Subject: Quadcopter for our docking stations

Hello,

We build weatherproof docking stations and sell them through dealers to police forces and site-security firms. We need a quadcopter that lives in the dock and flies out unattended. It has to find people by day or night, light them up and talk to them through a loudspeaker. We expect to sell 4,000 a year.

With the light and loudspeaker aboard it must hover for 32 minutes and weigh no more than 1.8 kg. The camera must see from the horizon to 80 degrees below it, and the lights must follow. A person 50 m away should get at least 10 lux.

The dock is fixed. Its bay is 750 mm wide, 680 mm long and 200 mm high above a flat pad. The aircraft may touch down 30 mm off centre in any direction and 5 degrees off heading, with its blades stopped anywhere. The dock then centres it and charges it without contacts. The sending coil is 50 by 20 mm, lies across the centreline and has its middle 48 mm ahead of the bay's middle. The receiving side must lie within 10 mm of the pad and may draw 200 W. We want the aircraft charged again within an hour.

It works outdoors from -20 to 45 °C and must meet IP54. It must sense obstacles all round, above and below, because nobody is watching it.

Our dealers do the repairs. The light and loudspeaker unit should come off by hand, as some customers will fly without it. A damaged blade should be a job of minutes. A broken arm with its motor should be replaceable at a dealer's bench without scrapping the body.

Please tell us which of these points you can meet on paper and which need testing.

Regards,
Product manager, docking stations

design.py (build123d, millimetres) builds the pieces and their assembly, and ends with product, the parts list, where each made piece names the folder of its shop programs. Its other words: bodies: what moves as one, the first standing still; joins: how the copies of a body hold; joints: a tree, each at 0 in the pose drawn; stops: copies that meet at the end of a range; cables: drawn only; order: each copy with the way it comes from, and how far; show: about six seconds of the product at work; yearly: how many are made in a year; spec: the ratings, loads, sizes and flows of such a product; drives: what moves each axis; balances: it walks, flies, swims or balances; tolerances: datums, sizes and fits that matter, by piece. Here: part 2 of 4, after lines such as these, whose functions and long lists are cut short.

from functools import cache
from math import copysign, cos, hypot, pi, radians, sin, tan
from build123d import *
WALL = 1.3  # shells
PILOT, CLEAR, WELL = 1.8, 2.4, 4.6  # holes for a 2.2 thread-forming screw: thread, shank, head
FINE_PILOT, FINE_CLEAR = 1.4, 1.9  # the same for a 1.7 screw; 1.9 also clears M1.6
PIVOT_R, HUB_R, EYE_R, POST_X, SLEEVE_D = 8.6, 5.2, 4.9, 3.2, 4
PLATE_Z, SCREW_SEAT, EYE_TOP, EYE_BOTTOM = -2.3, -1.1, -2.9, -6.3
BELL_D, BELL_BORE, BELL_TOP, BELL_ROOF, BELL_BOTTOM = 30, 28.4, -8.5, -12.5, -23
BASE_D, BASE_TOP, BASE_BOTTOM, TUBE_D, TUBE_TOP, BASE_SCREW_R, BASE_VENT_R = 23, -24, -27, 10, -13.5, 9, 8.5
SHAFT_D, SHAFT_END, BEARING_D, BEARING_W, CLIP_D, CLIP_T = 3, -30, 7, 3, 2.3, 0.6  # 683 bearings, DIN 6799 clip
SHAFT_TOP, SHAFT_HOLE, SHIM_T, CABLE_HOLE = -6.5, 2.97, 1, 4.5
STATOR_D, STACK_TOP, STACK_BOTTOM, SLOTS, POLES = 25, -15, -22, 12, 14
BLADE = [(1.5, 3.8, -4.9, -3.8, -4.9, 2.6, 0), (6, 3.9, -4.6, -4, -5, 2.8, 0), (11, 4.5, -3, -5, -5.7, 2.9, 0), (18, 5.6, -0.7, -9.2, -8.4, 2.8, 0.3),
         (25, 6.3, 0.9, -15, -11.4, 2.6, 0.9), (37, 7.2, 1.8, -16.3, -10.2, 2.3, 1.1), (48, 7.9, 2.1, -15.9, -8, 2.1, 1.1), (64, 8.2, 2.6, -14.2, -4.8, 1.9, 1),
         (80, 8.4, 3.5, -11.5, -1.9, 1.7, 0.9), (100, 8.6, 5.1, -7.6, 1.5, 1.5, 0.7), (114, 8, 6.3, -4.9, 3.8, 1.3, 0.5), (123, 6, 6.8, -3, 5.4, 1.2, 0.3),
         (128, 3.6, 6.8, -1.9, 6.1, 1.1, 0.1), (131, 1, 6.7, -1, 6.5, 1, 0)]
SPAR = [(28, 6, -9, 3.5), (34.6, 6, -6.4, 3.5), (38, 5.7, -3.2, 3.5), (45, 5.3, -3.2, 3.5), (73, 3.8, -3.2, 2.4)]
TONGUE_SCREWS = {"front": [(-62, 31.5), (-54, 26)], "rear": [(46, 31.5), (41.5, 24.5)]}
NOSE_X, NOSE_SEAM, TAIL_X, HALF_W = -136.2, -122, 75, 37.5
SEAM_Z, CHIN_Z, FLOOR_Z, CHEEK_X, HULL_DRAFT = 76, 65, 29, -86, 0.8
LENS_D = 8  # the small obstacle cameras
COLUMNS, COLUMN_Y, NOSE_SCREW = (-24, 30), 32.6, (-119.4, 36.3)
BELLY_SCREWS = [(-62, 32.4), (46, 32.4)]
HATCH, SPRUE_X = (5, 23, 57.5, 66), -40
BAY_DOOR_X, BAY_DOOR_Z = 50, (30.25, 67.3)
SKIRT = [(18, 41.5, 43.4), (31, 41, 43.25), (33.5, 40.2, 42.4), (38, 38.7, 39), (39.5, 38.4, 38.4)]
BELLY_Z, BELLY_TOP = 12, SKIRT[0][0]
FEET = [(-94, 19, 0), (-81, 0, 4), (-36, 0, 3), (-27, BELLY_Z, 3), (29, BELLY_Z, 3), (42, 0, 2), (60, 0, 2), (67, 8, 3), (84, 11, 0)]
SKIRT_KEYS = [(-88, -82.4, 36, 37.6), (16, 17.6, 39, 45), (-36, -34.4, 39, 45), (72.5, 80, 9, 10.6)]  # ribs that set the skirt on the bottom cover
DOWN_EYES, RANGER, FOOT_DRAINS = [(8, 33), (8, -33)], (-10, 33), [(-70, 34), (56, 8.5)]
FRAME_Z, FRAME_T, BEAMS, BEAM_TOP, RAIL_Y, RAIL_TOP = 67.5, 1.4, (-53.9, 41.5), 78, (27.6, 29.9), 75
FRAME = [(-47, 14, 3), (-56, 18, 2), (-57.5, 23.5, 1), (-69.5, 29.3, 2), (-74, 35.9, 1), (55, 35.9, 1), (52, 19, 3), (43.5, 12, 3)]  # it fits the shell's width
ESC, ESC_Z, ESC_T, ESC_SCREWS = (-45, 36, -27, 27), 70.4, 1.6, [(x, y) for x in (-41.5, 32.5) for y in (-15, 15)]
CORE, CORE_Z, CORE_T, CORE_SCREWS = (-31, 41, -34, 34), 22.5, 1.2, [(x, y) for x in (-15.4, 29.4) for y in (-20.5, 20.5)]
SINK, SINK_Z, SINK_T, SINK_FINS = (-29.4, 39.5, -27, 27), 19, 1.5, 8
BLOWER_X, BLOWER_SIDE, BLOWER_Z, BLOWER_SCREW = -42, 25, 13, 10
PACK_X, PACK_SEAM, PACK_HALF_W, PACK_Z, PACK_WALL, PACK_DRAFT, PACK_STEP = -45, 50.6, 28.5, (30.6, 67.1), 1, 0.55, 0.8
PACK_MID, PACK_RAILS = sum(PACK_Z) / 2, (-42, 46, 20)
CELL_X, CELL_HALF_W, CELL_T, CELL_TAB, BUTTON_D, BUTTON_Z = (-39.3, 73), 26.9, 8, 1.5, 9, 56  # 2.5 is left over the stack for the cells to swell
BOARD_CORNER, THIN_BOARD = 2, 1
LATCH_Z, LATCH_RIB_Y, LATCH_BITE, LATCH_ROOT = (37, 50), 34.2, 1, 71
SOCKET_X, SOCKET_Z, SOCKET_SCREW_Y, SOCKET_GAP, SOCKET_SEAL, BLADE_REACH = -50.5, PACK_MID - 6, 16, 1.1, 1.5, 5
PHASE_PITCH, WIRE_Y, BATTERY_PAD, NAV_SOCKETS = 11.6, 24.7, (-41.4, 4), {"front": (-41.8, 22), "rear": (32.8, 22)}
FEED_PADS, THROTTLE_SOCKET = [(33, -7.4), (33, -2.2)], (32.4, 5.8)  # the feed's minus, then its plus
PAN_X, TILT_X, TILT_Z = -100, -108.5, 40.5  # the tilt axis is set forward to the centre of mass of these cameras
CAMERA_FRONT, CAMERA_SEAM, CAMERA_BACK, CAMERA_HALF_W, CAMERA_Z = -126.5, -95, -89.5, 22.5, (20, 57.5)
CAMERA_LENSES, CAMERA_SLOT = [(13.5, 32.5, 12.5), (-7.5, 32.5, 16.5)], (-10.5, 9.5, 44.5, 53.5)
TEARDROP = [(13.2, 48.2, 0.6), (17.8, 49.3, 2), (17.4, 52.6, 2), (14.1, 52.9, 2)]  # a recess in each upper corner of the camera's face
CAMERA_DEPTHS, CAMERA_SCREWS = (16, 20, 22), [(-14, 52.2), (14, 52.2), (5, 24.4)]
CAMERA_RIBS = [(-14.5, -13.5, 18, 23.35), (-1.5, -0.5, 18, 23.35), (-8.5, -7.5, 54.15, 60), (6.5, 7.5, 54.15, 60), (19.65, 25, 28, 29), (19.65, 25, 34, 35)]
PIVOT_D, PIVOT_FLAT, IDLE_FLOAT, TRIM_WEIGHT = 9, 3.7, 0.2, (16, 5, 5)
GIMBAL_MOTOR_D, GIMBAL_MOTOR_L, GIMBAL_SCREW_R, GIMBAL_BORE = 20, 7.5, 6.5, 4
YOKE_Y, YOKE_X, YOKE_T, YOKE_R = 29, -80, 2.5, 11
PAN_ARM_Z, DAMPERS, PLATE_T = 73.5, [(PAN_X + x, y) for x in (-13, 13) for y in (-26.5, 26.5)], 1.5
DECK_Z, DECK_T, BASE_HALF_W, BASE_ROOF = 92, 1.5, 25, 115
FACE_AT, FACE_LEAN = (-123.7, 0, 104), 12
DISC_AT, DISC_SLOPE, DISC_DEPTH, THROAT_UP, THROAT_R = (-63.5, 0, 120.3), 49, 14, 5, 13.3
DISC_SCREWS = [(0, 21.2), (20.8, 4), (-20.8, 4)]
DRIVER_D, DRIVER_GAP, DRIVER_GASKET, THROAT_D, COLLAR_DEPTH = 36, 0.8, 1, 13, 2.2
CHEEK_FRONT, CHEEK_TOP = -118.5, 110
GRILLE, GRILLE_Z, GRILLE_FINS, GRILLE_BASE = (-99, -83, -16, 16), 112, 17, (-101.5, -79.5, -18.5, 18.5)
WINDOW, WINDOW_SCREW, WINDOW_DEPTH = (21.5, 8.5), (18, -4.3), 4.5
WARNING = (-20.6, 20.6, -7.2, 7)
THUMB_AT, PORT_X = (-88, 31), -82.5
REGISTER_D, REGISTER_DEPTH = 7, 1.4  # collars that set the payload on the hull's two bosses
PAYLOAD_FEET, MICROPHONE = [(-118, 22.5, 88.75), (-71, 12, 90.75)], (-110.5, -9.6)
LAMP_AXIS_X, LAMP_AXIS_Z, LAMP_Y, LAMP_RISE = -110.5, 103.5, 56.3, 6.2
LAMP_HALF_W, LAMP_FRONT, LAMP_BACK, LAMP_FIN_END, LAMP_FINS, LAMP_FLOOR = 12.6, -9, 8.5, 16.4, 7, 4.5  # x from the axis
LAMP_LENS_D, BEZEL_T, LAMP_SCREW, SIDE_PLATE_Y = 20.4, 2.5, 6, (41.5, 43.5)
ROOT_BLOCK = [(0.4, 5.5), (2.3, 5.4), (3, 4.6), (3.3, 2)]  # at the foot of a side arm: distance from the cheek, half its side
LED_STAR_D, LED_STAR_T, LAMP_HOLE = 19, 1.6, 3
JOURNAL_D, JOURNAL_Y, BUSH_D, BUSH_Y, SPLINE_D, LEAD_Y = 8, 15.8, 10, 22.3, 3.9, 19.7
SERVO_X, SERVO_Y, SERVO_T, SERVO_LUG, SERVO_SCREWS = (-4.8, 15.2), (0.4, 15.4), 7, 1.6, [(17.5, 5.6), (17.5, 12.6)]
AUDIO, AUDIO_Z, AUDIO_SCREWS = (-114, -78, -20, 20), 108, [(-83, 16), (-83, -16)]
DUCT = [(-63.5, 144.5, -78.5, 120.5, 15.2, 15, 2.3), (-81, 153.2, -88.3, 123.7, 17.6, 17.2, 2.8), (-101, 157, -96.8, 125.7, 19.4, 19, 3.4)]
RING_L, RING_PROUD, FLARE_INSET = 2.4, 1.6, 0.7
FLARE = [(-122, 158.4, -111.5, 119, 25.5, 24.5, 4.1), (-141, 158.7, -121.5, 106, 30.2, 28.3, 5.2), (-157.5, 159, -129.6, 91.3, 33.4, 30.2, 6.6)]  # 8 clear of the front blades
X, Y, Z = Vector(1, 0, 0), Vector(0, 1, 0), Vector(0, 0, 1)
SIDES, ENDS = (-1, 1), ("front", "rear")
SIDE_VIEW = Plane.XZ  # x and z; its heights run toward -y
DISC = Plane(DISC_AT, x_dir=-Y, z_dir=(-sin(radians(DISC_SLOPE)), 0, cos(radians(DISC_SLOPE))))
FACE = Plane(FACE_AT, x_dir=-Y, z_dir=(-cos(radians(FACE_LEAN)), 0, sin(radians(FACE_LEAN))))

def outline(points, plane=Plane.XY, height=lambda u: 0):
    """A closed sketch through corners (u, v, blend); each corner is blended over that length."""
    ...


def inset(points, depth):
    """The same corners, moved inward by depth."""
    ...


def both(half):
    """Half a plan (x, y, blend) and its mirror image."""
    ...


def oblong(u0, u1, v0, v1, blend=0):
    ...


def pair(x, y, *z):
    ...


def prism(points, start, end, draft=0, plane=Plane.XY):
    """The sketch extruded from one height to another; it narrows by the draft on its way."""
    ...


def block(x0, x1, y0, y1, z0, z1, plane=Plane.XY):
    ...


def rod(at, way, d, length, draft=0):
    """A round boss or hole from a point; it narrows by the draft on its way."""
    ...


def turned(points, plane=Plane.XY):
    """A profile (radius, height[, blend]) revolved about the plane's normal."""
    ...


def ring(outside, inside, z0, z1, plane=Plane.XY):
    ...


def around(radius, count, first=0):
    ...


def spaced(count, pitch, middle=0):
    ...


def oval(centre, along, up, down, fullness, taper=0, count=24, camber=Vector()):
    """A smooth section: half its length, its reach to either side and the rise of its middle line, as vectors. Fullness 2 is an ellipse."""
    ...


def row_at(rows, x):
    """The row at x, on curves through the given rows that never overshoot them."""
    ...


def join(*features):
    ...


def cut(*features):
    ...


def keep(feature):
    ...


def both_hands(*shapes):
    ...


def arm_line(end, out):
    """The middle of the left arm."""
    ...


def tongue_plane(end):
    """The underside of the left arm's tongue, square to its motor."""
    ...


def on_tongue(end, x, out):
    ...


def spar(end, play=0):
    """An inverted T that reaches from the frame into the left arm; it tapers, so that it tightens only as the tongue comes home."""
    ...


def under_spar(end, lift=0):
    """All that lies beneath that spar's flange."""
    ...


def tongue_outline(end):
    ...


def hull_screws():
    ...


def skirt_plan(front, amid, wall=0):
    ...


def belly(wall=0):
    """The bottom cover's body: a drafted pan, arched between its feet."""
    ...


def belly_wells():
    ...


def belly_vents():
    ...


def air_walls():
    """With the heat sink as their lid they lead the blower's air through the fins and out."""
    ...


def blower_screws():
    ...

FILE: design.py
def make_bottom_cover():
    with BuildPart() as part:
        join(belly())
        cut(belly(WALL))
        posts = [rod((x, y, FLOOR_Z), -Z, WELL + 2.2, 30, -0.5) for at in BELLY_SCREWS for x, y in pair(*at)]
        posts += [rod((x, y, BLOWER_Z), -Z, 3.6, 13, -0.6) for x, y in blower_screws()]
        above = prism(inset([*FEET, (84, 40, 0), (-96, 40, 0)], WALL / 2), -50, 50, plane=SIDE_VIEW)
        join(*[post & above for post in posts + air_walls()])
        keys = [prism(oblong(*edges), BELLY_TOP + 2, 0, -0.6) for edges in SKIRT_KEYS]
        lip = prism(skirt_plan(*SKIRT[0][1:], WALL + 0.1), BELLY_TOP, BELLY_TOP + 3, 5)
        pan = belly(WALL / 2) & block(-99, 99, -50, 50, 0, BELLY_TOP)
        join(*[key & room for key in both_hands(*keys) for room in (lip, pan)])
        cut(*belly_wells(), *belly_vents())
        cut(*[rod((x, y, FLOOR_Z - 2), Z, CLEAR, 3) for at in BELLY_SCREWS for x, y in pair(*at)],
            *[rod((x, y, BELLY_Z - 1), Z, LENS_D, 3) for x, y in [*DOWN_EYES, RANGER]])
        cut(*[rod((x, y, -1), Z, 1.5, 3) for at in FOOT_DRAINS for x, y in pair(*at)], *[rod((x, y, BLOWER_Z), -Z, FINE_PILOT, 6) for x, y in blower_screws()])
    return part.part


def make_hatch():
    """The rubber plug over the service port, about the middle of its window; its bead snaps in behind the wall."""
    x0, x1, z0, z1 = HATCH
    plug = oblong((x0 - x1) / 2, (x1 - x0) / 2, (z0 - z1) / 2, (z1 - z0) / 2, 1.5)
    with BuildPart() as part:
        join(prism(inset(plug, -0.9), 0, 0.9, 15))
        join(Solid.make_loft([outline(inset(plug, -proud), Plane.XY.offset(-depth))
                              for depth, proud in ((0, 0.2), (WALL, 0.2), (WALL + 0.3, 0.45), (WALL + 1, -0.2))], ruled=True))
        cut(prism(inset(plug, 1.4), -WALL - 1.1, -1, 3))
    return part.part


# ---------------------------------------------------------------- propellers
def blade_rows():
    stations = [1.5, 4.5, 8, 12, 16, 20.5, 25, 30, 37, 46, 57, 69, 81, 93, 104, 113, 119.5, 124, 127.3, 129.6, 131]
    return [row_at(BLADE, u) for u in stations]


@cache
def make_ccw_blade():
    """About its pivot, with the tip along x; it turns anticlockwise, seen from above."""
    with BuildPart() as part:
        join(Solid.make_loft([oval(Vector(u, (y0 + y1) / 2, (z0 + z1) / 2), Vector(0, (y0 - y1) / 2, (z0 - z1) / 2), Z * 0.62 * t, Z * 0.38 * t, 2.6, taper=0.2, count=20,
                                   camber=Z * camber) for u, y0, z0, y1, z1, t, camber in blade_rows()]))
        join(rod((0, 0, EYE_BOTTOM), Z, 2 * EYE_R, EYE_TOP - EYE_BOTTOM, 1))
        cut(rod((0, 0, EYE_BOTTOM - 1), Z, SLEEVE_D + 0.2, 6))
    return part.part


def make_cw_blade():
    return mirror(make_ccw_blade(), Plane.XZ)


def make_hub():
    """Centred on the end of the shaft."""
    with BuildPart() as part:
        with BuildSketch(Plane.XY.offset(BELL_TOP)):
            SlotCenterToCenter(2 * PIVOT_R, 2 * HUB_R)
            with Locations(*around(PIVOT_R, 2)):
                Circle(SLEEVE_D / 2 + 0.05, mode=Mode.SUBTRACT)
        extrude(amount=EYE_BOTTOM - BELL_TOP)
        join(prism(oblong(-POST_X, POST_X, 0.4 - HUB_R, HUB_R - 0.4, 1), EYE_BOTTOM, PLATE_Z - 0.1, 1))
        cut(rod((0, 0, BELL_TOP), Z, SHAFT_D + 0.15, 4.6, 1))
    return part.part


def make_hub_plate():
    """Metal, so that each pivot screw is tightened through it and its sleeve onto the bell."""
    with BuildPart() as part:
        with BuildSketch(Plane.XY.offset(PLATE_Z)):
            SlotCenterToCenter(2 * PIVOT_R, 2 * HUB_R)
        extrude(amount=-PLATE_Z, taper=2)
        fillet(part.edges().group_by(Axis.Z)[-1], 0.7)
        cut(*[rod((x, y, z), Z, d, 3, -3) for x, y in around(PIVOT_R, 2) for z, d in ((PLATE_Z, 2.7), (SCREW_SEAT, 5.3))])
    return part.part


# ---------------------------------------------------------------- payload, in the aircraft's frame
def crossing(plane, depth, z):
    """The x at which a sloping plane, sunk by depth, passes the height z."""
    face = plane.offset(-depth)
    return face.origin.X - (z - face.origin.Z) * face.z_dir.Z / face.z_dir.X


def round_topped(radius, lowest, plane):
    """The payload's outline seen along the driver's axis."""
    point = lambda u, v: plane.from_local_coords((u, v, 0))
    corners = [point(-radius, 0), point(-radius, lowest), point(radius, lowest), point(radius, 0)]
    return Wire([*[Edge.make_line(a, b) for a, b in zip(corners, corners[1:])], Edge.make_three_point_arc(corners[3], point(0, radius), corners[0])])


def behind_disc(depth):
    return block(-80, 80, -150, 80, -depth, -depth - 80, DISC)


@cache
def payload_body(wall=0):
    """The cover's body, or the room in it: a low box that sweeps up into the driver's disc."""
    top = DISC.from_local_coords((0, 40, 0))
    profile = [(crossing(FACE, 0, 80), 80, 0), (crossing(FACE, 0, BASE_ROOF), BASE_ROOF, 3), (crossing(DISC, 0, BASE_ROOF), BASE_ROOF, 9), (top.X, top.Z, 0),
               (10, top.Z, 0), (10, 80, 0)]
    slope, radius = tan(radians(0.7)), BASE_HALF_W - wall
    sides = Solid.make_loft([round_topped(radius - slope * (depth + DISC_DEPTH), -90, DISC.offset(depth)) for depth in (-DISC_DEPTH - 8, 50)], ruled=True)
    with BuildPart() as part:
        join(prism(inset(profile, wall), -30, 30, plane=SIDE_VIEW))
        keep(sides)
        cut(behind_disc(DISC_DEPTH + 2 * wall), block(-150, 0, -40, 40, 60, DECK_Z + DECK_T - 2 * wall))
        rim = [e for e in part.edges() if DISC.to_local_coords(e @ 0.5).Z > -1.1 * wall - 0.5 and (e @ 0.5).Z > DECK_Z + 4 and (abs((e @ 0.5).Y) > 20 or (e @ 0.5).Z > 130)]
        fillet([e for e in rim if abs(abs((e % 0.5).dot(DISC.z_dir)) - 1) > 0.01], 3.2 - wall)
    return part.part


def cheek_notch():
    return prism([(CHEEK_FRONT - 0.3, 80, 0), (CHEEK_FRONT - 0.1, CHEEK_TOP + 0.1, 4), (-40, CHEEK_TOP + 0.1, 0), (-40, 80, 0)], 22.2, 60, plane=SIDE_VIEW)


def drawn_window(plane, corners, wall):
    """An opening through a wall that is cut along the mould's pull."""
    pull = DISC.z_dir / DISC.z_dir.dot(plane.z_dir)
    return Solid.make_loft([outline(inset(corners, -0.04 * k), Plane(plane.origin + pull * k, x_dir=plane.x_dir, z_dir=plane.z_dir))
                            for k in (-wall - 0.3, 1)], ruled=True)


def cover_openings():
    throat = Plane(DISC.from_local_coords((0, THROAT_UP, 0)), x_dir=DISC.x_dir, z_dir=DISC.z_dir)
    return [drawn_window(FACE, oblong(1.2 - WINDOW[0], WINDOW[0] - 1.2, 1.2 - WINDOW[1], WINDOW[1] - 1.2, 1.5), WALL),
            drawn_window(Plane.XY.offset(BASE_ROOF), oblong(GRILLE[0] - 1.7, GRILLE[1] + 0.2, GRILLE[2] - 0.3, GRILLE[3] + 0.3, 0.6), WALL),
            rod(throat.origin, DISC.z_dir, 2 * THROAT_R + 0.6, 10, -12), rod(DISC.offset(-COLLAR_DEPTH - 0.5).origin, DISC.z_dir, THROAT_D, 4, -2),
            rod(Vector(*MICROPHONE, BASE_ROOF - WALL) - DISC.z_dir, DISC.z_dir, 1.2, 4.5, -1)]


def make_payload_cover():
    throat = Plane(DISC.from_local_coords((0, THROAT_UP, 0)), x_dir=DISC.x_dir, z_dir=DISC.z_dir)
    bosses = [DISC.from_local_coords((u, v, -DISC_DEPTH)) for u, v in DISC_SCREWS]
    with BuildPart() as part:
        join(payload_body(), turned([(0, -0.5), (THROAT_R + 3.8, -0.5), (THROAT_R + 2.8, 1.1, 0.8), (0, 1.1)], throat))
        cut(payload_body(WALL), *both_hands(cheek_notch()))
        join(rod(throat.offset(-WALL + 0.05).origin, DISC.z_dir, 2 * THROAT_R + 3, 10, -12) & payload_body(WALL / 2),
             rod(DISC.offset(-COLLAR_DEPTH).origin, DISC.z_dir, THROAT_D + 6, 1.5, -10))
        tie = lambda at: Plane(at, x_dir=(at - DISC.offset(-DISC_DEPTH).origin), z_dir=DISC.z_dir)
        join(*[prism(oblong(-1.9, 6, -1.9, 1.9, 1.6), 0, DISC_DEPTH + 1, -0.6, tie(at)) & payload_body(WALL / 2) for at in bosses])
        cut(*cover_openings(), *[rod(at, DISC.z_dir, FINE_PILOT, 7, 0.55) for at in bosses])
    return part.part


def lamp_axis(side):
    return Plane((LAMP_AXIS_X, 0, LAMP_AXIS_Z), x_dir=X * side, z_dir=Z)


def chassis_holes():
    """Drilled in a jig: where, along, drill, depth, then tap or reamer."""
    holes = [(Vector(LAMP_AXIS_X, side * (BASE_HALF_W + 0.5), LAMP_AXIS_Z), -Y * side, BUSH_D, 8, "ream") for side in SIDES]
    holes += [(DISC.from_local_coords((u, v, -DISC_DEPTH - DECK_T)), DISC.z_dir, FINE_CLEAR, 3, None) for u, v in DISC_SCREWS]
    holes += [(FACE.from_local_coords((side * WINDOW_SCREW[0], WINDOW_SCREW[1], -WINDOW_DEPTH - 1)), -FACE.z_dir, 1.6, 6, "tap") for side in SIDES]
    holes += [(Vector(LAMP_AXIS_X + x, side * y, LAMP_AXIS_Z - SERVO_LUG / 2), -Z, 1.6, 5, "tap") for x, y in SERVO_SCREWS for side in SIDES]
    return holes + [(Vector(x, y, AUDIO_Z), -Z, 1.6, 6, "tap") for x, y in AUDIO_SCREWS]


def make_payload_chassis(drilled=True):
    """The payload's floor, with cheeks for the lamps and a finned back that cools the driver."""
    floor, back = DECK_Z + DECK_T, DISC.offset(-DISC_DEPTH)
    x, y = THUMB_AT
    with BuildPart() as part:
        join(prism(both([(crossing(FACE, 0, floor), BASE_HALF_W, 3), (x - 7, BASE_HALF_W, 1.5), (x - 4.5, y + 5.1, 4), (x + 4.5, y + 5.1, 4), (x + 7, BASE_HALF_W, 1.5),
                         (-60, BASE_HALF_W, 0)]), DECK_Z, floor, 2))
        cheek = prism(oblong(CHEEK_FRONT, -45, BASE_HALF_W - 2.1, BASE_HALF_W - 0.1), floor - 0.5, 115, 0.9)
        boss = prism(oblong(CHEEK_FRONT + 0.6, LAMP_AXIS_X + 7.4, BUSH_Y - 0.05, BASE_HALF_W - 1, 0.5), floor - 0.5, 115, 1)
        side_view = prism([(CHEEK_FRONT - 1, 80, 0), (CHEEK_FRONT + 0.2, CHEEK_TOP, 4.4), (-40, CHEEK_TOP, 0), (-40, 80, 0)], -30, 30, plane=SIDE_VIEW)
        join(*both_hands((cheek + boss) & side_view))
        cut(behind_disc(DISC_DEPTH + DECK_T / 2))
        plate = Solid.make_loft([round_topped(BASE_HALF_W - 0.05 * k, -40, back.offset(-k * DECK_T)) for k in (0, 1)], ruled=True)
        fins = [prism(oblong(v - 1, v + 1, -30, 30), 0, -5, 3.5,
                      back) & prism([(-16 + abs(v) / 4, -0.5, 0), (17 - abs(v) / 3, -0.5, 0), (12.3 - abs(v) / 3, -4.2, 1), (-13 + abs(v) / 4, -4.2, 1)], -30, 30,
                                                                              plane=Plane(back.origin, x_dir=back.y_dir, z_dir=-Y)) for v in spaced(7, 4.6)]
        join(plate & block(-150, 0, -40, 40, DECK_Z, 150), *fins)
        u, v = WINDOW_SCREW
        post = prism(oblong(-122, -115.6, u - 2.2, u + 2.2, 0.8), floor - 0.5, 102.6, 1.5) + prism(oblong(-121.6, -117, u, BUSH_Y + 0.3), floor - 0.5, 99.5, 1.5)
        post -= prism(oblong(WARNING[0] - 0.1, WARNING[1] + 0.1, -30, 30), -WINDOW_DEPTH - THIN_BOARD, 5, -8, FACE)
        edge = FACE.from_local_coords((0, WARNING[2] - 0.05, -WINDOW_DEPTH - THIN_BOARD))  # the warning board stands on two ledges, behind their lips
        ledge = prism(oblong(edge.X - 2.5, edge.X + 1, 12, 14), floor - 0.5, edge.Z + 1.4, 1.5) - prism(oblong(edge.X - 1.1, edge.X + 3, 10, 16), edge.Z, edge.Z + 2, -3)
        pedestals = [rod((LAMP_AXIS_X + px, py, LAMP_AXIS_Z - SERVO_LUG / 2), -Z, 4, 9.7, -1.5) for px, py in SERVO_SCREWS]
        feet = [rod((px, py, DECK_Z + 0.2), -Z, 4, DECK_Z + 0.2 - z, 3) for px, py, z in PAYLOAD_FEET]  # keep it from rocking on its two screws
        join(*[rod((px, py, DECK_Z + 0.2), -Z, REGISTER_D + 2.4, REGISTER_DEPTH + 0.2, 3) for px, py in pair(*THUMB_AT)])
        with BuildSketch(Plane((x, 0, DECK_Z), x_dir=Y, z_dir=-Z)):
            with Locations((-y, 0)):
                Circle(REGISTER_D / 2)
            with Locations((y, 0)):
                SlotCenterToCenter(0.5, REGISTER_D)
        extrude(amount=2, taper=-4, clean=False, mode=Mode.SUBTRACT)
        join(*both_hands(post, ledge, *pedestals, *feet), *[rod((px, py, AUDIO_Z), -Z, 4, AUDIO_Z - floor + 0.5, -1.5) for px, py in AUDIO_SCREWS])
        cut(prism(oblong(PORT_X - 5.7, PORT_X + 5.7, -2.7, 2.7, 2.3), DECK_Z - 1, floor + 1), *[rod((px, py, DECK_Z - 1), Z, 3.4, 4) for px, py in pair(*THUMB_AT)])
        if drilled:
            cut(*[rod(at - way * 0.2, way, d, depth + 0.2) for at, way, d, depth, _ in chassis_holes()])
    return part.part


def horn_section(row, wall=0, on=0):
    """A section of the horn, less a wall, moved on toward the mouth."""
    x0, z0, x1, z1, top, bottom, fullness = row
    half = Vector(x0 - x1, 0, z0 - z1) / 2
    width = Y * ((top + bottom) / 2 - wall)
    return oval(Vector(x0 + x1, 0, z0 + z1) / 2 + half.normalized().cross(Y) * on, half - half.normalized() * wall, width, width, fullness,
                (top - bottom) / (top + bottom), 32)


def throat_row():
    top, bottom = (DISC.from_local_coords((0, THROAT_UP + way * THROAT_R, 0)) for way in (1, -1))
    return top.X, top.Z, bottom.X, bottom.Z, THROAT_R, THROAT_R, 2


def ring_row():
    """The outside of the rim between duct and flare, at its front."""
    x0, z0, x1, z1, top, bottom, fullness = DUCT[-1]
    up = Vector(x0 - x1, 0, z0 - z1).normalized()
    a, b = (Vector(x, 0, z) + up * (way * RING_PROUD) + up.cross(Y) * RING_L for x, z, way in ((x0, z0, 1), (x1, z1, -1)))
    return a.X, a.Z, b.X, b.Z, top + RING_PROUD, bottom + RING_PROUD, fullness


def duct_body(wall=0):
    past = 3 * bool(wall)
    sections = [horn_section(throat_row(), wall, -past), *[horn_section(row, wall) for row in DUCT[:-1]], horn_section(DUCT[-1], wall, 1 + past)]
    return Solid.make_loft(sections)


@cache
def make_left_duct():
    with BuildPart() as part:
        rim, face = Solid.make_loft([horn_section(ring_row(), 0.1, -RING_L - 0.5), horn_section(ring_row(), 0, 0.5)], ruled=True), ring_plane()
        join(duct_body(), rim & prism(oblong(-RING_L, 0, -30, 30), -1, 30, 0.55, Plane(face.origin, x_dir=face.z_dir, z_dir=-Y)))
        cut(duct_body(WALL), block(-150, 0, 0, 40, 90, 170))
    return part.part


def make_right_duct():
    return mirror(make_left_duct(), Plane.XZ)


def flare_body(wall=0):
    past = 0.5 * bool(wall)
    return Solid.make_loft([horn_section(ring_row(), FLARE_INSET + wall, -past), *[horn_section(row, wall) for row in FLARE[:-1]],
                            horn_section(FLARE[-1], wall - 0.4 * past, past)])


def flare_socket(wall=0):
    """The flare's seat on the front of the cover, or the frame round it."""
    section = inset(oblong(0.4 - BASE_HALF_W, BASE_HALF_W - 0.4, 70, BASE_ROOF, 3), -wall)
    return prism(section, -135, -100, -0.6, Plane.YZ) - block(-50, 50, -50, 50, 0.05 + wall, 40, FACE)


def flare_window(wall=0):
    w, h = WINDOW
    return prism(inset(oblong(-w - 0.2, w + 0.2, FACE_AT[2] - h - 0.1, FACE_AT[2] + h + 0.3, 3), -wall), -135, -115, -0.6, Plane.YZ)


def make_flare():
    with BuildPart() as part:
        join(flare_body(), flare_window(WALL) & block(-40, 40, -20, 20, -1, 4, FACE))
        cut(flare_body(WALL))
        join(flare_socket(WALL) & flare_body(WALL / 2))
        cut(flare_socket(), flare_window())
    return part.part


def ring_plane():
    x0, z0, x1, z1, *_ = ring_row()
    return Plane(((x0 + x1) / 2, 0, (z0 + z1) / 2), x_dir=-Y, z_dir=Vector(x0 - x1, 0, z0 - z1).normalized().cross(Y))


def make_membrane():
    """Keeps the rain out of the horn."""
    with BuildPart() as part:
        extrude(Face(ring_plane().to_local_coords(horn_section(ring_row(), FLARE_INSET + WALL + 0.1))), 0.3, dir=Z)
    return part.part


def make_warning_window():
    """About the middle of the cover's face, looking along z."""
    w, h = WINDOW
    with BuildPart() as part:
        join(prism(oblong(-w, w, -h, h, 3), 0, 1.4, 10))
        cut(prism(oblong(1.4 - w, w - 1.4, 1.4 - h, h - 1.4, 2), 1.1, 2, -20))
        join(*[rod((side * WINDOW_SCREW[0], WINDOW_SCREW[1], 0), -Z, 4, WINDOW_DEPTH, 1) for side in SIDES])
        cut(*[rod((side * WINDOW_SCREW[0], WINDOW_SCREW[1], 2), -Z, FINE_CLEAR, 8) for side in SIDES])
    return part.part


def make_grille():
    """The amplifier's heat sink, which shows as a grille in the cover: a length of profile whose fins are cut back at both ends."""
    with BuildPart() as part:
        join(prism(grille_profile(), *GRILLE_BASE[:2], plane=Plane.YZ))
        cut(*[block(x0, x1, -20, 20, BASE_ROOF - WALL, BASE_ROOF + 1) for x0, x1 in ((GRILLE_BASE[0], GRILLE[0]), (GRILLE[1], GRILLE_BASE[1]))])
    return part.part


def grille_profile():
    (y0, y1), root, fin = GRILLE_BASE[2:], BASE_ROOF - WALL, 0.8
    teeth = [(y + dy, z, 0) for y in reversed(spaced(GRILLE_FINS, (GRILLE[3] - GRILLE[2] - fin) / (GRILLE_FINS - 1)))
             for dy, z in ((fin / 2, root), (fin / 2, BASE_ROOF + 0.1), (-fin / 2, BASE_ROOF + 0.1), (-fin / 2, root))]
    return [(y0, GRILLE_Z, 0), (y1, GRILLE_Z, 0), (y1, root, 0), *teeth, (y0, root, 0)]


# ---------------------------------------------------------------- searchlights, about the lamp's axis
def lamp_section(shrink=0):
    half = [(LAMP_HALF_W, -10.4, 2), (LAMP_HALF_W, 10.4, 2)]
    return inset([*half, (0, 14.2, 7), *[(-y, -z, blend) for y, z, blend in half], (0, -14.2, 7)], shrink)

def lamp_screws():
    return [(x * LAMP_SCREW, z * LAMP_SCREW) for x in SIDES for z in SIDES]


def lamp_holes():
    face = SIDE_PLATE_Y[1] - LAMP_Y
    return [(Vector(x, face, z), Y, 1.6, 3.4, "tap") for x, z in lamp_screws()] + [(Vector(0, face, 0), Y, LAMP_HOLE, 5, None)]


def make_lamp_housing(drilled=True):
    """About the middle of its beam, which leaves along -x; the side arm is screwed to its -y side."""
    with BuildPart() as part:
        join(prism(lamp_section(), LAMP_FRONT, LAMP_BACK, 1.2, Plane.YZ))
        join(*[prism(oblong(y - 0.9, y + 0.9, -h, h, 0.5), LAMP_BACK - 0.5, LAMP_FIN_END, 2,
                     Plane.YZ) & prism(oblong(0, LAMP_FIN_END + 0.01, -h - 0.2, h + 0.2, 5), -20, 20, plane=SIDE_VIEW)
               for y, h in ((y, 11.2 - y * y / 35) for y in spaced(LAMP_FINS, 3.6))])
        join(prism(oblong(-8.3, 8.1, -8.5, 8.5, 2), LAMP_HALF_W - 1, LAMP_Y - SIDE_PLATE_Y[1], 3, SIDE_VIEW))
        cut(rod((LAMP_FRONT, 0, 0), X, LAMP_LENS_D + 0.3, LAMP_FLOOR - LAMP_FRONT, 2.7))
        if drilled:
            cut(*[rod(at, way, d, depth) for at, way, d, depth, _ in lamp_holes()])
    return part.part


def make_bezel():
    with BuildPart() as part:
        join(Solid.make_loft([outline(lamp_section(shrink), Plane.YZ.offset(LAMP_FRONT - out))
                              for out, shrink in ((0, 0), (BEZEL_T - 1, 0.1), (BEZEL_T, 1))], ruled=True))
        cut(turned([(0, -1), (LAMP_LENS_D / 2 + 0.15, -1), (LAMP_LENS_D / 2 + 0.1, 1.2), (LAMP_LENS_D / 2 - 0.7, 1.2), (LAMP_LENS_D / 2 + 0.2, BEZEL_T + 0.1),
                    (0, BEZEL_T + 0.1)],
                   Plane((LAMP_FRONT, 0, 0), z_dir=-X)))
    return part.part


def spline_section(d):
    return [(x, z, 0) for x, z in around(d / 2, 6)]


def crank_rows():
    """y and z of the crank's ends, with its half height and half width."""
    return (BASE_HALF_W + 0.5, 0, 4.9, 4.2), (SIDE_PLATE_Y[0] + 0.6, LAMP_RISE + 0.3, 4.4, 3.4)


def crank_groove(wall=0):
    """The lamp's lead lies in the underside of the crank."""
    (y0, z0, *_), (y1, z1, *_) = crank_rows()
    side_view = prism([(y0, z0 + 1.7 + wall, 0), (y1, z1 + 1.7 + wall, 0), (y1, -20, 0), (y0, -20, 0)], -5, 5, plane=Plane.YZ)
    return prism(inset(oblong(-1.6, 1.6, y0 + 1.8, y1 - 1.2, 1), -wall), 10, -10, -1) & side_view


def make_side_arm():
    """The crank between a servo and its lamp, along +y. The lead lies in a groove in the journal while that passes its bush."""
    inner, outer = SIDE_PLATE_Y
    axis, r = Plane((0, 0, 0), x_dir=X, z_dir=Y), JOURNAL_D / 2 - 0.1
    with BuildPart() as part:
        join(turned([(0, JOURNAL_Y), (r - 0.4, JOURNAL_Y), (r, JOURNAL_Y + 0.4), (r, BUSH_Y - 0.9), (3, BUSH_Y - 0.9), (3, BUSH_Y - 0.1), (r, BUSH_Y - 0.1),
                     (r, BASE_HALF_W + 1), (0, BASE_HALF_W + 1)], axis))
        join(Solid.make_loft([oval(Vector(0, y, z), Z * high, X * wide, X * wide, 3.5) for y, z, high, wide in crank_rows()], ruled=True))
        join(Solid.make_loft([oval(Vector(0, BASE_HALF_W + out, 0), Z * half, X * half, X * half, 4) for out, half in ROOT_BLOCK], ruled=True))
        crown = prism([(inner + 0.16, LAMP_RISE - 9, 0), (inner - 0.02, LAMP_RISE, 0), (inner + 0.16, LAMP_RISE + 9, 0), (outer, LAMP_RISE + 9, 0),
                       (outer, LAMP_RISE - 9, 0)], -10, 10, plane=Plane.YZ)
        join(prism(oblong(-8.3, 8.3, LAMP_RISE - 8.5, LAMP_RISE + 8.5, 2.4), -outer, 1 - inner, 2, SIDE_VIEW) & crown)
        cut(prism(spline_section(SPLINE_D - 0.06), JOURNAL_Y - 1, JOURNAL_Y + 2.5, plane=axis), rod((0, JOURNAL_Y, 0), Y, 3.1, 12.5, 0.6),
            rod((0, LEAD_Y, 0), -Z, 2, 5), prism(oblong(-1.05, 1.05, JOURNAL_Y - 1, LEAD_Y + 0.3), -3, -5, -3), crank_groove())
        cut(*[rod((x, inner - 0.5, LAMP_RISE + z), Y, FINE_CLEAR, 3) for x, z in lamp_screws()], rod((0, outer, LAMP_RISE), -Y, 2.4, 3.5))
    return part.part


# ---------------------------------------------------------------- gimbal, in the aircraft's frame
def camera_section(shrink=0):
    low, high = CAMERA_Z
    half = [(CAMERA_HALF_W, low, 10.5), (CAMERA_HALF_W, high, 11)]
    return inset([*half, *[(-y, z, blend) for y, z, blend in reversed(half)]], shrink)


def camera_body(wall=0):
    rows = [(CAMERA_FRONT + wall, 2), (CAMERA_FRONT + 0.7 + wall * 0.8, 1), (CAMERA_FRONT + 2.4 + wall * 0.4, 0.4), (CAMERA_SEAM + wall, 0)]
    return Solid.make_loft([outline(camera_section(shrink + wall), Plane.YZ.offset(x)) for x, shrink in rows], ruled=True)


def camera_window_seats():
    seats = [rod((CAMERA_FRONT - 1, y, z), X, d + 0.2, 1.8) for y, z, d in CAMERA_LENSES]
    return [*seats, prism(inset(oblong(*CAMERA_SLOT, 2), -0.1), CAMERA_FRONT - 1, CAMERA_FRONT + 0.8, plane=Plane.YZ)]


def camera_barrels():
    """y, z and diameter of the wide, thermal and telephoto cameras' barrels."""
    y0, y1, z0, z1 = CAMERA_SLOT
    return [*[(y, z, d - 2.5) for y, z, d in CAMERA_LENSES], ((y0 + y1) / 2, (z0 + z1) / 2, z1 - z0 - 2)]


def camera_screws():
    return [(CAMERA_SEAM, y, z) for y, z in CAMERA_SCREWS]


def camera_boss(y, z, r):
    """Reaches to the nearer of the top and bottom walls."""
    way = copysign(1, z - TILT_Z)
    return oblong(y - r, y + r, *sorted((z - way * r, z + way * 8)), r - 0.3)


def keyed(d, flat, z0, z1, plane=Plane.XY):
    """A round with one flat."""
    return rod(plane.offset(z0).origin, plane.z_dir, d, z1 - z0) & block(-d, flat, -d, d, z0, z1, plane)


def camera_pivot_holes():
    """Their flats clock the tilt motor's encoder and end stops."""
    return [keyed(PIVOT_D, PIVOT_FLAT, -30, YOKE_Y - CAMERA_HALF_W + 2.5, tilt_frame(side)) for side in SIDES]


def camera_pivot_seat(side, d):
    """The motor's hub stops on the left one; the idle hub floats over the right one until the camera is in the yoke and its glue sets."""
    return rod((TILT_X, side * (CAMERA_HALF_W + 0.1 - IDLE_FLOAT * (side > 0)), TILT_Z), -Y * side, d, 0.6, -20)


def make_camera_housing():
    with BuildPart() as part:
        join(camera_body())
        cut(camera_body(WALL))
        inside = camera_body(WALL / 2)
        join(*[rod((CAMERA_FRONT + 2.2, y, z), -X, d + 2.6, 2, -2) & inside for y, z, d in CAMERA_LENSES])
        join(prism(inset(oblong(*CAMERA_SLOT, 2), -1.2), CAMERA_FRONT + 2.2, CAMERA_FRONT + 0.7, -2, Plane.YZ))
        join(*[prism(camera_boss(y, z, 1.7), x, CAMERA_FRONT, -0.5, Plane.YZ) & inside for x, y, z in camera_screws()])
        join(*[prism(oblong(*rib), CAMERA_FRONT + 18, CAMERA_FRONT, -0.5, Plane.YZ) & inside for rib in CAMERA_RIBS])  # two square each camera
        join(*[camera_pivot_seat(side, PIVOT_D + 3) for side in SIDES])
        cut(*camera_window_seats(), *[rod((CAMERA_FRONT, y, z), X, d, 3) for y, z, d in camera_barrels()], *camera_pivot_holes())
        cut(*[rod(at, -X, FINE_PILOT, 6, 0.5) for at in camera_screws()], *both_hands(prism(TEARDROP, CAMERA_FRONT + 0.5, CAMERA_FRONT - 1, -5, Plane.YZ)))
    return part.part


def camera_back_body(wall=0):
    """Drawn in, so that it passes under the pan arm at full roll."""
    rows = [(CAMERA_SEAM - wall, 0), (CAMERA_SEAM + 0.8 - wall * 0.4, 0.3), (CAMERA_BACK - wall, 4.5 - wall * 0.8)]
    return Solid.make_loft([outline(camera_section(shrink + wall), Plane.YZ.offset(x)) for x, shrink in rows], ruled=True)


def camera_screw_wells():
    return [rod((x + 1.5, y, z), X, 3.6, 6, -1) for x, y, z in camera_screws()]


def make_camera_back():
    with BuildPart() as part:
        join(camera_back_body())
        cut(camera_back_body(WALL))
        join(*[prism(camera_boss(y, z, 2.9), x, CAMERA_BACK, -1, Plane.YZ) & camera_back_body(WALL / 2) for x, y, z in camera_screws()])
        cut(*camera_screw_wells(), *[rod((x - 1, y, z), X, FINE_CLEAR, 4) for x, y, z in camera_screws()])
    return part.part


def motor_screws(frame):
    return [frame.from_local_coords((x, y, 0)) for x, y in around(GIMBAL_SCREW_R, 3)]


def tilt_frame(side):
    """The yoke's seat for the tilt motor (left) or the idle pivot (right), facing the camera."""
    return Plane((TILT_X, side * YOKE_Y, TILT_Z), x_dir=Z, z_dir=-Y * side)


ROLL_SEAT = Plane((YOKE_X + YOKE_T + GIMBAL_MOTOR_L, 0, TILT_Z), x_dir=-Z, z_dir=-X)
PAN_SEAT = Plane((PAN_X, 0, PAN_ARM_Z + GIMBAL_MOTOR_L), x_dir=-X, z_dir=-Z)


def seat_holes(frame, depth):
    """Holes through a motor's seat, from its far side: three screws and the cable's way."""
    far = frame.offset(-depth)
    return [*[(at, frame.z_dir, FINE_CLEAR, depth + 1.5, None) for at in motor_screws(far)], (far.origin, frame.z_dir, GIMBAL_BORE, depth + 2, None)]


def yoke_holes():
    return [hole for side in SIDES for hole in seat_holes(tilt_frame(side), YOKE_T)]


def yoke_outside():
    return [(TILT_X - YOKE_R - 1, YOKE_Y + YOKE_T + 0.2, 0), (YOKE_X - 8.5, YOKE_Y + YOKE_T - 0.5, 3), (YOKE_X + YOKE_T, 21, 3)]


def yoke_inside(raw):
    """Its mouth is cast with a lead-in."""
    tip = TILT_X - YOKE_R
    face = [(tip + 1.5, YOKE_Y - 0.25, 0)] if raw else [(tip + 1, YOKE_Y, 0), (TILT_X + YOKE_R + 1, YOKE_Y, 0)]
    return both([(tip - 1, YOKE_Y + 1, 0), *face, (TILT_X + YOKE_R + 1, YOKE_Y - 0.8, 0), (YOKE_X - 9, YOKE_Y - 1.1, 2), (YOKE_X, 20, 2)])


def yoke_groove():
    """Leads the camera's loom under the idle pivot."""
    plan = prism([(TILT_X - YOKE_R - 1, YOKE_Y - 2, 0), (TILT_X - YOKE_R - 1, YOKE_Y + 1.3, 0), (TILT_X + YOKE_R + 2, YOKE_Y + 1, 0),
                  (YOKE_X - 8, YOKE_Y - 2, 0)], 20, 60)
    return plan & prism(oblong(20, 40, TILT_Z - 1.2, TILT_Z + 1.2), TILT_X - YOKE_R - 1, YOKE_X, 1, Plane.YZ)


def make_yoke(raw=False):
    """Holds the camera from both sides. Raw, it has draft and stock on its two seats."""
    outer = YOKE_Y + YOKE_T
    with BuildPart() as part:
        join(rod((TILT_X, -outer - 1, TILT_Z), Y, 2 * YOKE_R, 2 * outer + 2))
        join(prism([(TILT_X + 3, TILT_Z + 10.4, 0), (TILT_X + 3, TILT_Z - 10.4, 0), (YOKE_X + 4, TILT_Z - 6, 0), (YOKE_X + 4, TILT_Z + 6, 0)], -outer - 1,
                   outer + 1, plane=SIDE_VIEW))
        keep(prism(both(yoke_outside()), 20, 60))
        join(rod((YOKE_X, 0, TILT_Z), X, GIMBAL_MOTOR_D, YOKE_T, 2))
        cut(prism(yoke_inside(raw), 20, 60), yoke_groove())
        cut(rod((YOKE_X, 0, TILT_Z), X, GIMBAL_BORE + 0.3, YOKE_T, 3))
        if not raw:
            cut(*[rod(at - way, way, d, depth + 1) for at, way, d, depth, _ in yoke_holes() + yoke_web_holes()])
    return part.part


def yoke_web_holes():
    return seat_holes(Plane((YOKE_X + YOKE_T, 0, TILT_Z), x_dir=-Z, z_dir=X), YOKE_T)[:3]


def make_tilt_cap():
    """Hides the screws on the yoke's ends; along z from its rim."""
    with BuildPart() as part:
        join(turned([(YOKE_R - 1.4, 0), (YOKE_R - 0.1, 0), (YOKE_R - 0.2, 2.7, 1), (0, 2.7), (0, 1.5), (YOKE_R - 1.5, 1.5)]))
    return part.part


def make_pan_arm(raw=False):
    """Reaches from the pan motor round the back of the camera. Raw, it has draft and stock on the roll motor's seat."""
    front, r = ROLL_SEAT.origin.X, GIMBAL_MOTOR_D / 2
    under, back = PAN_ARM_Z - YOKE_T, front + YOKE_T
    with BuildPart() as part:
        join(prism([(front - 0.3, TILT_Z - r - 1, 0), (back - 0.15, TILT_Z - r - 1, 0), (back + 0.45, PAN_ARM_Z, 0), (front - 5, PAN_ARM_Z, 0), (front - 5, under, 0),
                    (front - 0.9, under, 2)],
                   -r - 2, r + 2, plane=SIDE_VIEW))
        keep(prism(both([(TILT_Z - r, r - 0.7, 8), (PAN_ARM_Z + 1, r, 0)]), front - 6, back + 1, plane=Plane((0, 0, 0), x_dir=Z, z_dir=X)))
        join(prism(both([(PAN_X, 6, 0), (front - 14, 6, 3), (front - 4.5, r - 0.1, 0)]), PAN_ARM_Z, under, 2), rod((PAN_X, 0, PAN_ARM_Z), -Z, 2 * r, YOKE_T, 2))
        cut(rod((PAN_X, 0, under), Z, GIMBAL_BORE + 0.3, YOKE_T, 3), *[rod(at + Z * (under + 1.3 - at.Z), -Z, 3.5, 2, -3) for at in motor_screws(PAN_SEAT)])
        if not raw:
            cut(block(front - 2, front, -r - 2, r + 2, TILT_Z - r - 2, TILT_Z + r + 1))
            cut(*[rod(at - way, way, d, depth + 1) for at, way, d, depth, _ in pan_arm_holes()])
    return part.part


def pan_arm_holes():
    under = PAN_ARM_Z - YOKE_T
    return [*seat_holes(ROLL_SEAT, YOKE_T), *[(at + Z * (under + 1.3 - at.Z), Z, FINE_CLEAR, 2.5, None) for at in motor_screws(PAN_SEAT)],
            (Vector(ROLL_SEAT.origin.X + YOKE_T + 0.3, 0, under - 8), -X, GIMBAL_BORE, 5.5, None)]


def make_gimbal_plate():
    """Carries the gimbal on four dampers; about the pan axis."""
    with BuildPart() as part:
        with BuildSketch():
            Circle(GIMBAL_MOTOR_D / 2 - 0.6)
            for x, y in DAMPERS[:2]:
                SlotCenterPoint((0, 0), (x - PAN_X, y), 7.5)
            Circle(GIMBAL_BORE / 2, mode=Mode.SUBTRACT)
            with Locations(*[(x - PAN_X, y) for x, y in DAMPERS]):
                Circle(1.5, mode=Mode.SUBTRACT)
            with Locations(*around(GIMBAL_SCREW_R, 3, 180)):
                Circle(FINE_CLEAR / 2, mode=Mode.SUBTRACT)
        extrude(amount=PLATE_T)
    return part.part


# ---------------------------------------------------------------- rotor motors, about the shaft
def base_profile():
    seat_r, r = BEARING_D / 2 - 0.005, TUBE_D / 2 - 0.02
    return [(seat_r + 0.2, BASE_BOTTOM), (BASE_D / 2, BASE_BOTTOM), (BASE_D / 2, BASE_TOP), (r + 1, BASE_TOP), (r + 1, STACK_BOTTOM), (r, STACK_BOTTOM),
            (r, TUBE_TOP - 0.3), (r - 0.3, TUBE_TOP),
            (seat_r + 0.2, TUBE_TOP), (seat_r, TUBE_TOP - 0.2), (seat_r, TUBE_TOP - BEARING_W), (3, TUBE_TOP - BEARING_W), (3, BASE_BOTTOM + BEARING_W),
            (seat_r, BASE_BOTTOM + BEARING_W), (seat_r, BASE_BOTTOM + 0.2)]


def base_holes():
    depth = BASE_TOP - BASE_BOTTOM + 2.5
    return [*[(Vector(x, y, BASE_BOTTOM), Z, 2.5, depth, "tap") for x, y in around(BASE_SCREW_R, 4)],
            *[(Vector(x, y, BASE_BOTTOM), Z, CABLE_HOLE, depth, None) for x, y in around(BASE_VENT_R, 4, 45)]]


def make_motor_base():
    with BuildPart() as part:
        join(turned(base_profile()))
        cut(*[rod(at, way, d, depth) for at, way, d, depth, _ in base_holes()])
    return part.part


def make_motor_bell():
    r, hole = BELL_D / 2, SHAFT_HOLE / 2
    with BuildPart() as part:
        join(turned([(hole, BELL_TOP), (r - 0.6, BELL_TOP), (r, BELL_TOP - 0.6), (r, BELL_BOTTOM), (BELL_BORE / 2, BELL_BOTTOM), (BELL_BORE / 2, BELL_ROOF),
                     (hole + 0.3, BELL_ROOF), (hole, BELL_ROOF + 0.3)]))
        cut(*[rod((x, y, BELL_TOP), -Z, 2.5, BELL_TOP - BELL_ROOF) for x, y in around(PIVOT_R, 2)])
    return part.part


def clip_groove():
    """A shim lies between it and the lower bearing, so that the thrust bears on the inner ring alone."""
    return BASE_BOTTOM - SHIM_T, BASE_BOTTOM - SHIM_T - CLIP_T - 0.05


def make_motor_shaft():
    r, (flank, groove) = SHAFT_D / 2, clip_groove()
    with BuildPart() as part:
        join(turned([(0, SHAFT_TOP), (r - 0.2, SHAFT_TOP), (r, SHAFT_TOP - 0.2), (r, flank), (CLIP_D / 2, flank), (CLIP_D / 2, groove), (r, groove),
                     (r, SHAFT_END + 0.3), (r - 0.3, SHAFT_END), (0, SHAFT_END)]))
    return part.part


# ---------------------------------------------------------------- frame, cooling and battery
def frame_holes():
    holes = [(Vector(x, y, ESC_Z), -Z, 2, 4.5, "tap") for x, y in ESC_SCREWS]
    for end in ENDS:
        for at in (on_tongue(end, *at) for at in TONGUE_SCREWS[end]):
            way = -tongue_plane(end).z_dir
            holes += [(Vector(at.X, -side * at.Y, at.Z), Vector(way.X, -side * way.Y, way.Z), 2.5, 7, "tap") for side in SIDES]
    return holes


def wire_holes():
    """Where wires are soldered through the speed controller, and the drill; the frame stands clear under them."""
    phases = [(x, y) for x in spaced(6, PHASE_PITCH, (ESC[0] + ESC[1]) / 2) for y in (-WIRE_Y, WIRE_Y)]
    return [(x, y, 1.6) for x, y in phases + FEED_PADS] + pair(*BATTERY_PAD, 3)


def web(start, end, thickness):
    """An upright rib on the frame between two places."""
    way = Vector(end.X - start.X, end.Y - start.Y)
    return prism(oblong(0, way.length, -thickness / 2, thickness / 2), 0, 12, 1.5, Plane((start.X, start.Y, FRAME_Z + FRAME_T - 0.1), x_dir=way, z_dir=Z))


def make_inner_frame(drilled=True):
    """Carries the arms on four spars and spreads the speed controller's heat."""
    top, (root, *_), (tip, *_) = FRAME_Z + FRAME_T, SPAR[0], SPAR[-1]
    with BuildPart() as part:
        join(*[prism(oblong(x - 1.3, x + 1.3, -24, 24), FRAME_Z, BEAM_TOP, 1.5) for x in BEAMS],
             *both_hands(prism(oblong(BEAMS[0] - 0.5, BEAMS[1] + 3, *RAIL_Y), top - 0.1, RAIL_TOP, 2)))
        cut(*both_hands(*[prism(inset(tongue_outline(end), -0.8), -0.2, 9, -12, tongue_plane(end)) for end in ENDS]))
        join(prism(both(FRAME), FRAME_Z, top, 2))
        for end in ENDS:
            outer, inner = (on_tongue(end, *at) - tongue_plane(end).z_dir * 2.5 for at in TONGUE_SCREWS[end])
            bosses = [rod((at.X, at.Y, top - 0.1), Z, 6.4, 12, 1.5) for at in (outer, inner)]
            knee = web(inner, arm_line(end, SPAR[2][0]), 4).fuse(*bosses) - block(-30, 30, -30, 30, 0, 10, tongue_plane(end)) - under_spar(end, 1)
            join(*both_hands(knee, spar(end) & prism([(-root - 0.6, FRAME_Z, 0), (-root - 2, 95, 0), (4 - tip, 95, 0), (-tip - 2, FRAME_Z, 0)], -99, 99, plane=Plane.YZ)))
        join(*both_hands(*[prism(oblong(x + way * 4.6 - 1, x + way * 4.6 + 1, 31, 35, 0.6), FRAME_Z, FRAME_Z - 2.5, 8) for x in COLUMNS for way in SIDES]))  # astride the columns
        join(*[rod((x, y, ESC_Z), -Z, 4.6, ESC_Z - top + 0.1, -5) for x, y in ESC_SCREWS])
        cut(*[rod((x, y, FRAME_Z), Z, 2.6, FRAME_T + 0.1, -3) for x, y in hull_screws()])
        cut(*[rod((x, y, FRAME_Z), Z, d + 2.6, FRAME_T + 0.1, -3) for x, y, d in wire_holes()])
        if drilled:
            cut(*[rod(at - way * 0.2, way, d, depth + 0.2) for at, way, d, depth, _ in frame_holes()])
    return part.part


def sink_profile():
    teeth = [(y + dy, z, 0) for y in spaced(SINK_FINS, 2.8) for dy, z in ((-0.5, SINK_Z), (-0.5, BELLY_Z + WALL + 0.6), (0.5, BELLY_Z + WALL + 0.6), (0.5, SINK_Z))]
    return [(SINK[2], SINK_Z, 0), *teeth, (SINK[3], SINK_Z, 0), (SINK[3], SINK_Z + SINK_T, 0), (SINK[2], SINK_Z + SINK_T, 0)]


def make_heat_sink():
    """Under the core board, in the blower's stream."""
    with BuildPart() as part:
        join(prism(sink_profile(), SINK[0], SINK[1], plane=Plane.YZ))
        cut(*[rod((x, y, SINK_Z), Z, CLEAR, SINK_T) for x, y in CORE_SCREWS])
    return part.part


def battery_case_body(wall=0, longer=0):
    """The lower half of the battery's case, or the room in it."""
    low, high = PACK_Z[0], PACK_MID + PACK_STEP / 2 + 2 * wall
    lean = (high - low) * tan(radians(PACK_DRAFT))
    trough = lambda start, end, blend: inset([(start, high, 0), (start + lean, low, blend), (end - lean, low, blend), (end, high, 0)], wall)
    return prism(trough(-PACK_HALF_W, PACK_HALF_W, 2.4), PACK_X - 1, 70, plane=Plane.YZ) & prism(trough(PACK_X, PACK_SEAM + longer, 0), -40, 40, plane=SIDE_VIEW)


def battery_case_room():
    """It is open toward the cap, and notched for the blade socket."""
    return [battery_case_body(PACK_WALL, 5), prism(oblong(PACK_X - 2, PACK_X + 2, -12, 12), SOCKET_Z + 2, PACK_MID + 2, -1)]


def make_battery_case():
    """One of two like halves."""
    plan, step = oblong(PACK_X, PACK_SEAM + 5, -PACK_HALF_W, PACK_HALF_W), PACK_MID - PACK_STEP / 2
    with BuildPart() as part:
        join(battery_case_body())
        cut(*battery_case_room())
        cut(block(-60, 60, 0, 40, step, step + 2) - prism(inset(plan, PACK_WALL / 2 + 0.02), step, step + 2, 2),
            block(-60, 60, -40, 0, step, step + 2) & prism(inset(plan, PACK_WALL / 2 - 0.02), step, step + 2, -2))
    return part.part


def battery_cap_body(wall=0):
    """Its top and bottom are as thin as the case."""
    rows = [(PACK_SEAM - wall, 37, 0), (63, 36.8, 0.13), (70.5 - wall * 0.3, 34.6, 0.2), (74.6 - wall * 0.8, 30.6, 0.25), (76 - wall, 27, 1.2 - wall * 0.6)]
    thinner = wall * (1 - PACK_WALL / WALL)
    return Solid.make_loft([outline(inset(oblong(-w, w, PACK_Z[0] + shrink - thinner, PACK_Z[1] - shrink + thinner, 2.4), wall), Plane.YZ.offset(x))
                            for x, w, shrink in rows], ruled=True)


def latch_recess(floor):
    low, high = LATCH_Z
    return prism(oblong(BAY_DOOR_X - 8, 80, low - 0.8, high + 0.8), -floor, -60, -1, SIDE_VIEW)


def latch_slots():
    """They free each latch from the wall as far as its root."""
    low, high = LATCH_Z
    return both_hands(prism(oblong(LATCH_RIB_Y - 2.6, LATCH_RIB_Y + 1, low - 0.7, high + 0.7), LATCH_ROOT, LATCH_ROOT - 6, -0.6, Plane.YZ))


def make_battery_cap():
    """A latch lies in a recess at each side; its barb hooks behind a rib in the lower shell. The pack can go 0.6 further in, and the connector's seal pushes it back."""
    low, high = LATCH_Z
    neck, catch = LATCH_RIB_Y - 0.4, BAY_DOOR_X - 1.55
    hook = [(LATCH_ROOT + 0.5, neck, 0), (LATCH_ROOT + 0.5, neck - 1.6, 0), (catch - 3.2, neck - 1.3, 0), (catch - 3.2, neck - 0.2, 0), (catch - 0.5, LATCH_RIB_Y + LATCH_BITE, 0),
            (catch, LATCH_RIB_Y + LATCH_BITE, 0), (catch, neck, 0)]
    with BuildPart() as part:
        join(battery_cap_body())
        cut(battery_cap_body(WALL))
        join(*[rib & battery_cap_body(WALL / 2) & block(PACK_SEAM, 80, -40, 40, 0, 80)
               for rib in both_hands(prism(oblong(PACK_HALF_W - 1.05, PACK_HALF_W - 0.05, 25, 70), PACK_SEAM, 78, -0.5, Plane.YZ))])
        guide = prism(oblong(PACK_HALF_W - 0.5, PACK_HALF_W + 0.9, PACK_MID - 8, PACK_MID + 8), PACK_SEAM, 78, -0.5, Plane.YZ) & battery_cap_body(WALL / 2)
        join(*both_hands(guide, prism(oblong(PACK_HALF_W + 0.03, PACK_HALF_W + 0.9, PACK_MID - 8, PACK_MID + 8), PACK_SEAM, PACK_SEAM - 2.5, 2, Plane.YZ)))  # clasp both halves
        cut(*both_hands(latch_recess(neck - 0.05)), *latch_slots())
        join(*both_hands(prism(hook, low, high) & prism(oblong(25, 40, low + 0.3, high - 0.3), LATCH_ROOT + 1, catch - 4, 0.6, Plane.YZ)))
        join(*both_hands(*[prism(oblong(x - 0.7, x + 0.7, low + 1.5, high - 1.5, 0.5), 0.3 - neck, -HALF_W, 2, SIDE_VIEW) for x in spaced(3, 2.9, 56)]))
        cut(rod((73, 0, BUTTON_Z), X, BUTTON_D, 5))
    return part.part


def make_thumb_screw():
    """Along z from its shoulder; the head is knurled."""
    with BuildPart() as part:
        join(turned(thumb_profile()))
    return part.part


def thumb_profile():
    return [(0, -6), (1.1, -6), (1.5, -5.6), (1.5, -1.5), (1.1, -1.5), (1.1, 0), (3, 0), (3, 5), (3.8, 5.8), (3.8, 15.6), (3.4, 16), (2.25, 16), (2.25, 14), (0, 14)]


def make_driver_gasket():
    with BuildPart() as part:
        join(ring(THROAT_D + 8, THROAT_D, 0, DRIVER_GASKET))
    return part.part


# ---------------------------------------------------------------- circuit boards, bare
def circuit_board(edges, thickness, holes, hole_d, wires=()):
    with BuildPart() as part:
        with BuildSketch():
            with Locations(((edges[0] + edges[1]) / 2, (edges[2] + edges[3]) / 2)):
                RectangleRounded(edges[1] - edges[0], edges[3] - edges[2], BOARD_CORNER)
            with Locations(*holes):
                Circle(hole_d / 2, mode=Mode.SUBTRACT)
            for x, y, d in wires:
                with Locations((x, y)):
                    Circle(d / 2, mode=Mode.SUBTRACT)
        extrude(amount=thickness)
    return part.part


def make_speed_controller():
    return circuit_board(ESC, ESC_T, ESC_SCREWS, 2.2, wire_holes())


def make_core_board():
    return circuit_board(CORE, CORE_T, CORE_SCREWS, CLEAR)


def make_payload_board():
    return circuit_board(AUDIO, THIN_BOARD, AUDIO_SCREWS, FINE_CLEAR)


def make_warning_board():
    return circuit_board(WARNING, THIN_BOARD, [(side * WINDOW_SCREW[0], WINDOW_SCREW[1]) for side in SIDES], FINE_CLEAR)


# ---------------------------------------------------------------- bought parts
def bought(solids, holes=()):
    with BuildPart() as part:
        join(*solids)
        if holes:
            cut(*holes)
    return part.part


def screw(d, length, head_d, head_h, tip=0.15, socket=False):
    """From the face that bears on the work, with the shank toward -z."""
    point = [(d * 0.1, -length), (d / 2, -length + 0.8 * d)] if tip > 0.5 else [(d * 0.38, -length), (d / 2, -length + d * 0.12)]
    shank = turned([(0, -length), *point, (d / 2, 0), (head_d / 2, 0), (head_d / 2, head_h * (0.2 if socket else 0.5)), (head_d * 0.3, head_h), (0, head_h)])
    drive = [prism(spline_section(d * 0.7), head_h * 0.3,
                   head_h + 1)] if socket else [block(-a, a, -b, b, head_h * 0.45, head_h + 1) for a, b in ((d * 0.45, d * 0.1), (d * 0.1, d * 0.45))]
    return bought([shank], drive)


def tapping_screw(d, length):
    return screw(d, length, round(1.9 * d, 1), 0.83 * d, tip=1)


def pan_screw(d, length):
    return screw(d, length, 2 * d, 0.8 * d)


def button_screw(length):
    return screw(2.5, length, 4.7, 1.4, socket=True)


def e_clip(groove, outside, thickness):
    return bought([ring(outside, groove, 0, thickness)], [block(0, outside, -0.42 * groove, 0.42 * groove, -1, 2)])


def stator():
    teeth = [Plane((0, 0, 0), x_dir=(x, y, 0), z_dir=Z) for x, y in around(1, SLOTS)]
    return bought([ring(13.4, TUBE_D, STACK_BOTTOM, STACK_TOP), ring(STATOR_D, STATOR_D - 2, STACK_BOTTOM, STACK_TOP),
                   *[prism([(6.5, -1.3, 0), (11.6, -2.3, 0), (11.6, 2.3, 0), (6.5, 1.3, 0)], STACK_BOTTOM - 1.3, STACK_TOP + 1.3, plane=tooth) for tooth in teeth]],
                  [block(10.5, 13, -0.4, 0.4, STACK_BOTTOM - 1, STACK_TOP + 1, tooth.rotated((0, 0, 180 / SLOTS))) for tooth in teeth])


def magnet_ring():
    gaps = [block(12, 13.6, -0.4, 0.4, BELL_BOTTOM, BELL_ROOF, Plane((0, 0, 0), x_dir=(x, y, 0), z_dir=Z)) for x, y in around(1, POLES)]
    return bought([ring(BELL_BORE - 0.04, STATOR_D + 0.5, STACK_BOTTOM - 0.6, STACK_TOP + 0.6)], gaps)


def gimbal_stator(length):
    return bought([ring(GIMBAL_MOTOR_D, 6.06, 0, length / 2 - 0.1)], [rod((x, y, 0), Z, 1.6, 3) for x, y in around(GIMBAL_SCREW_R, 3)])


def gimbal_rotor(length, spigot=False):
    solids = [ring(GIMBAL_MOTOR_D, GIMBAL_BORE, length / 2, length), ring(6, GIMBAL_BORE, 0.2, length)]
    if spigot:
        return bought([*solids, keyed(PIVOT_D - 0.06, PIVOT_FLAT - 0.03, length, length + 1.9)], [rod((0, 0, length), Z, GIMBAL_BORE, 2)])
    return bought(solids, [rod((x, y, length), -Z, 1.6, 3.4) for x, y in around(GIMBAL_SCREW_R, 3)])
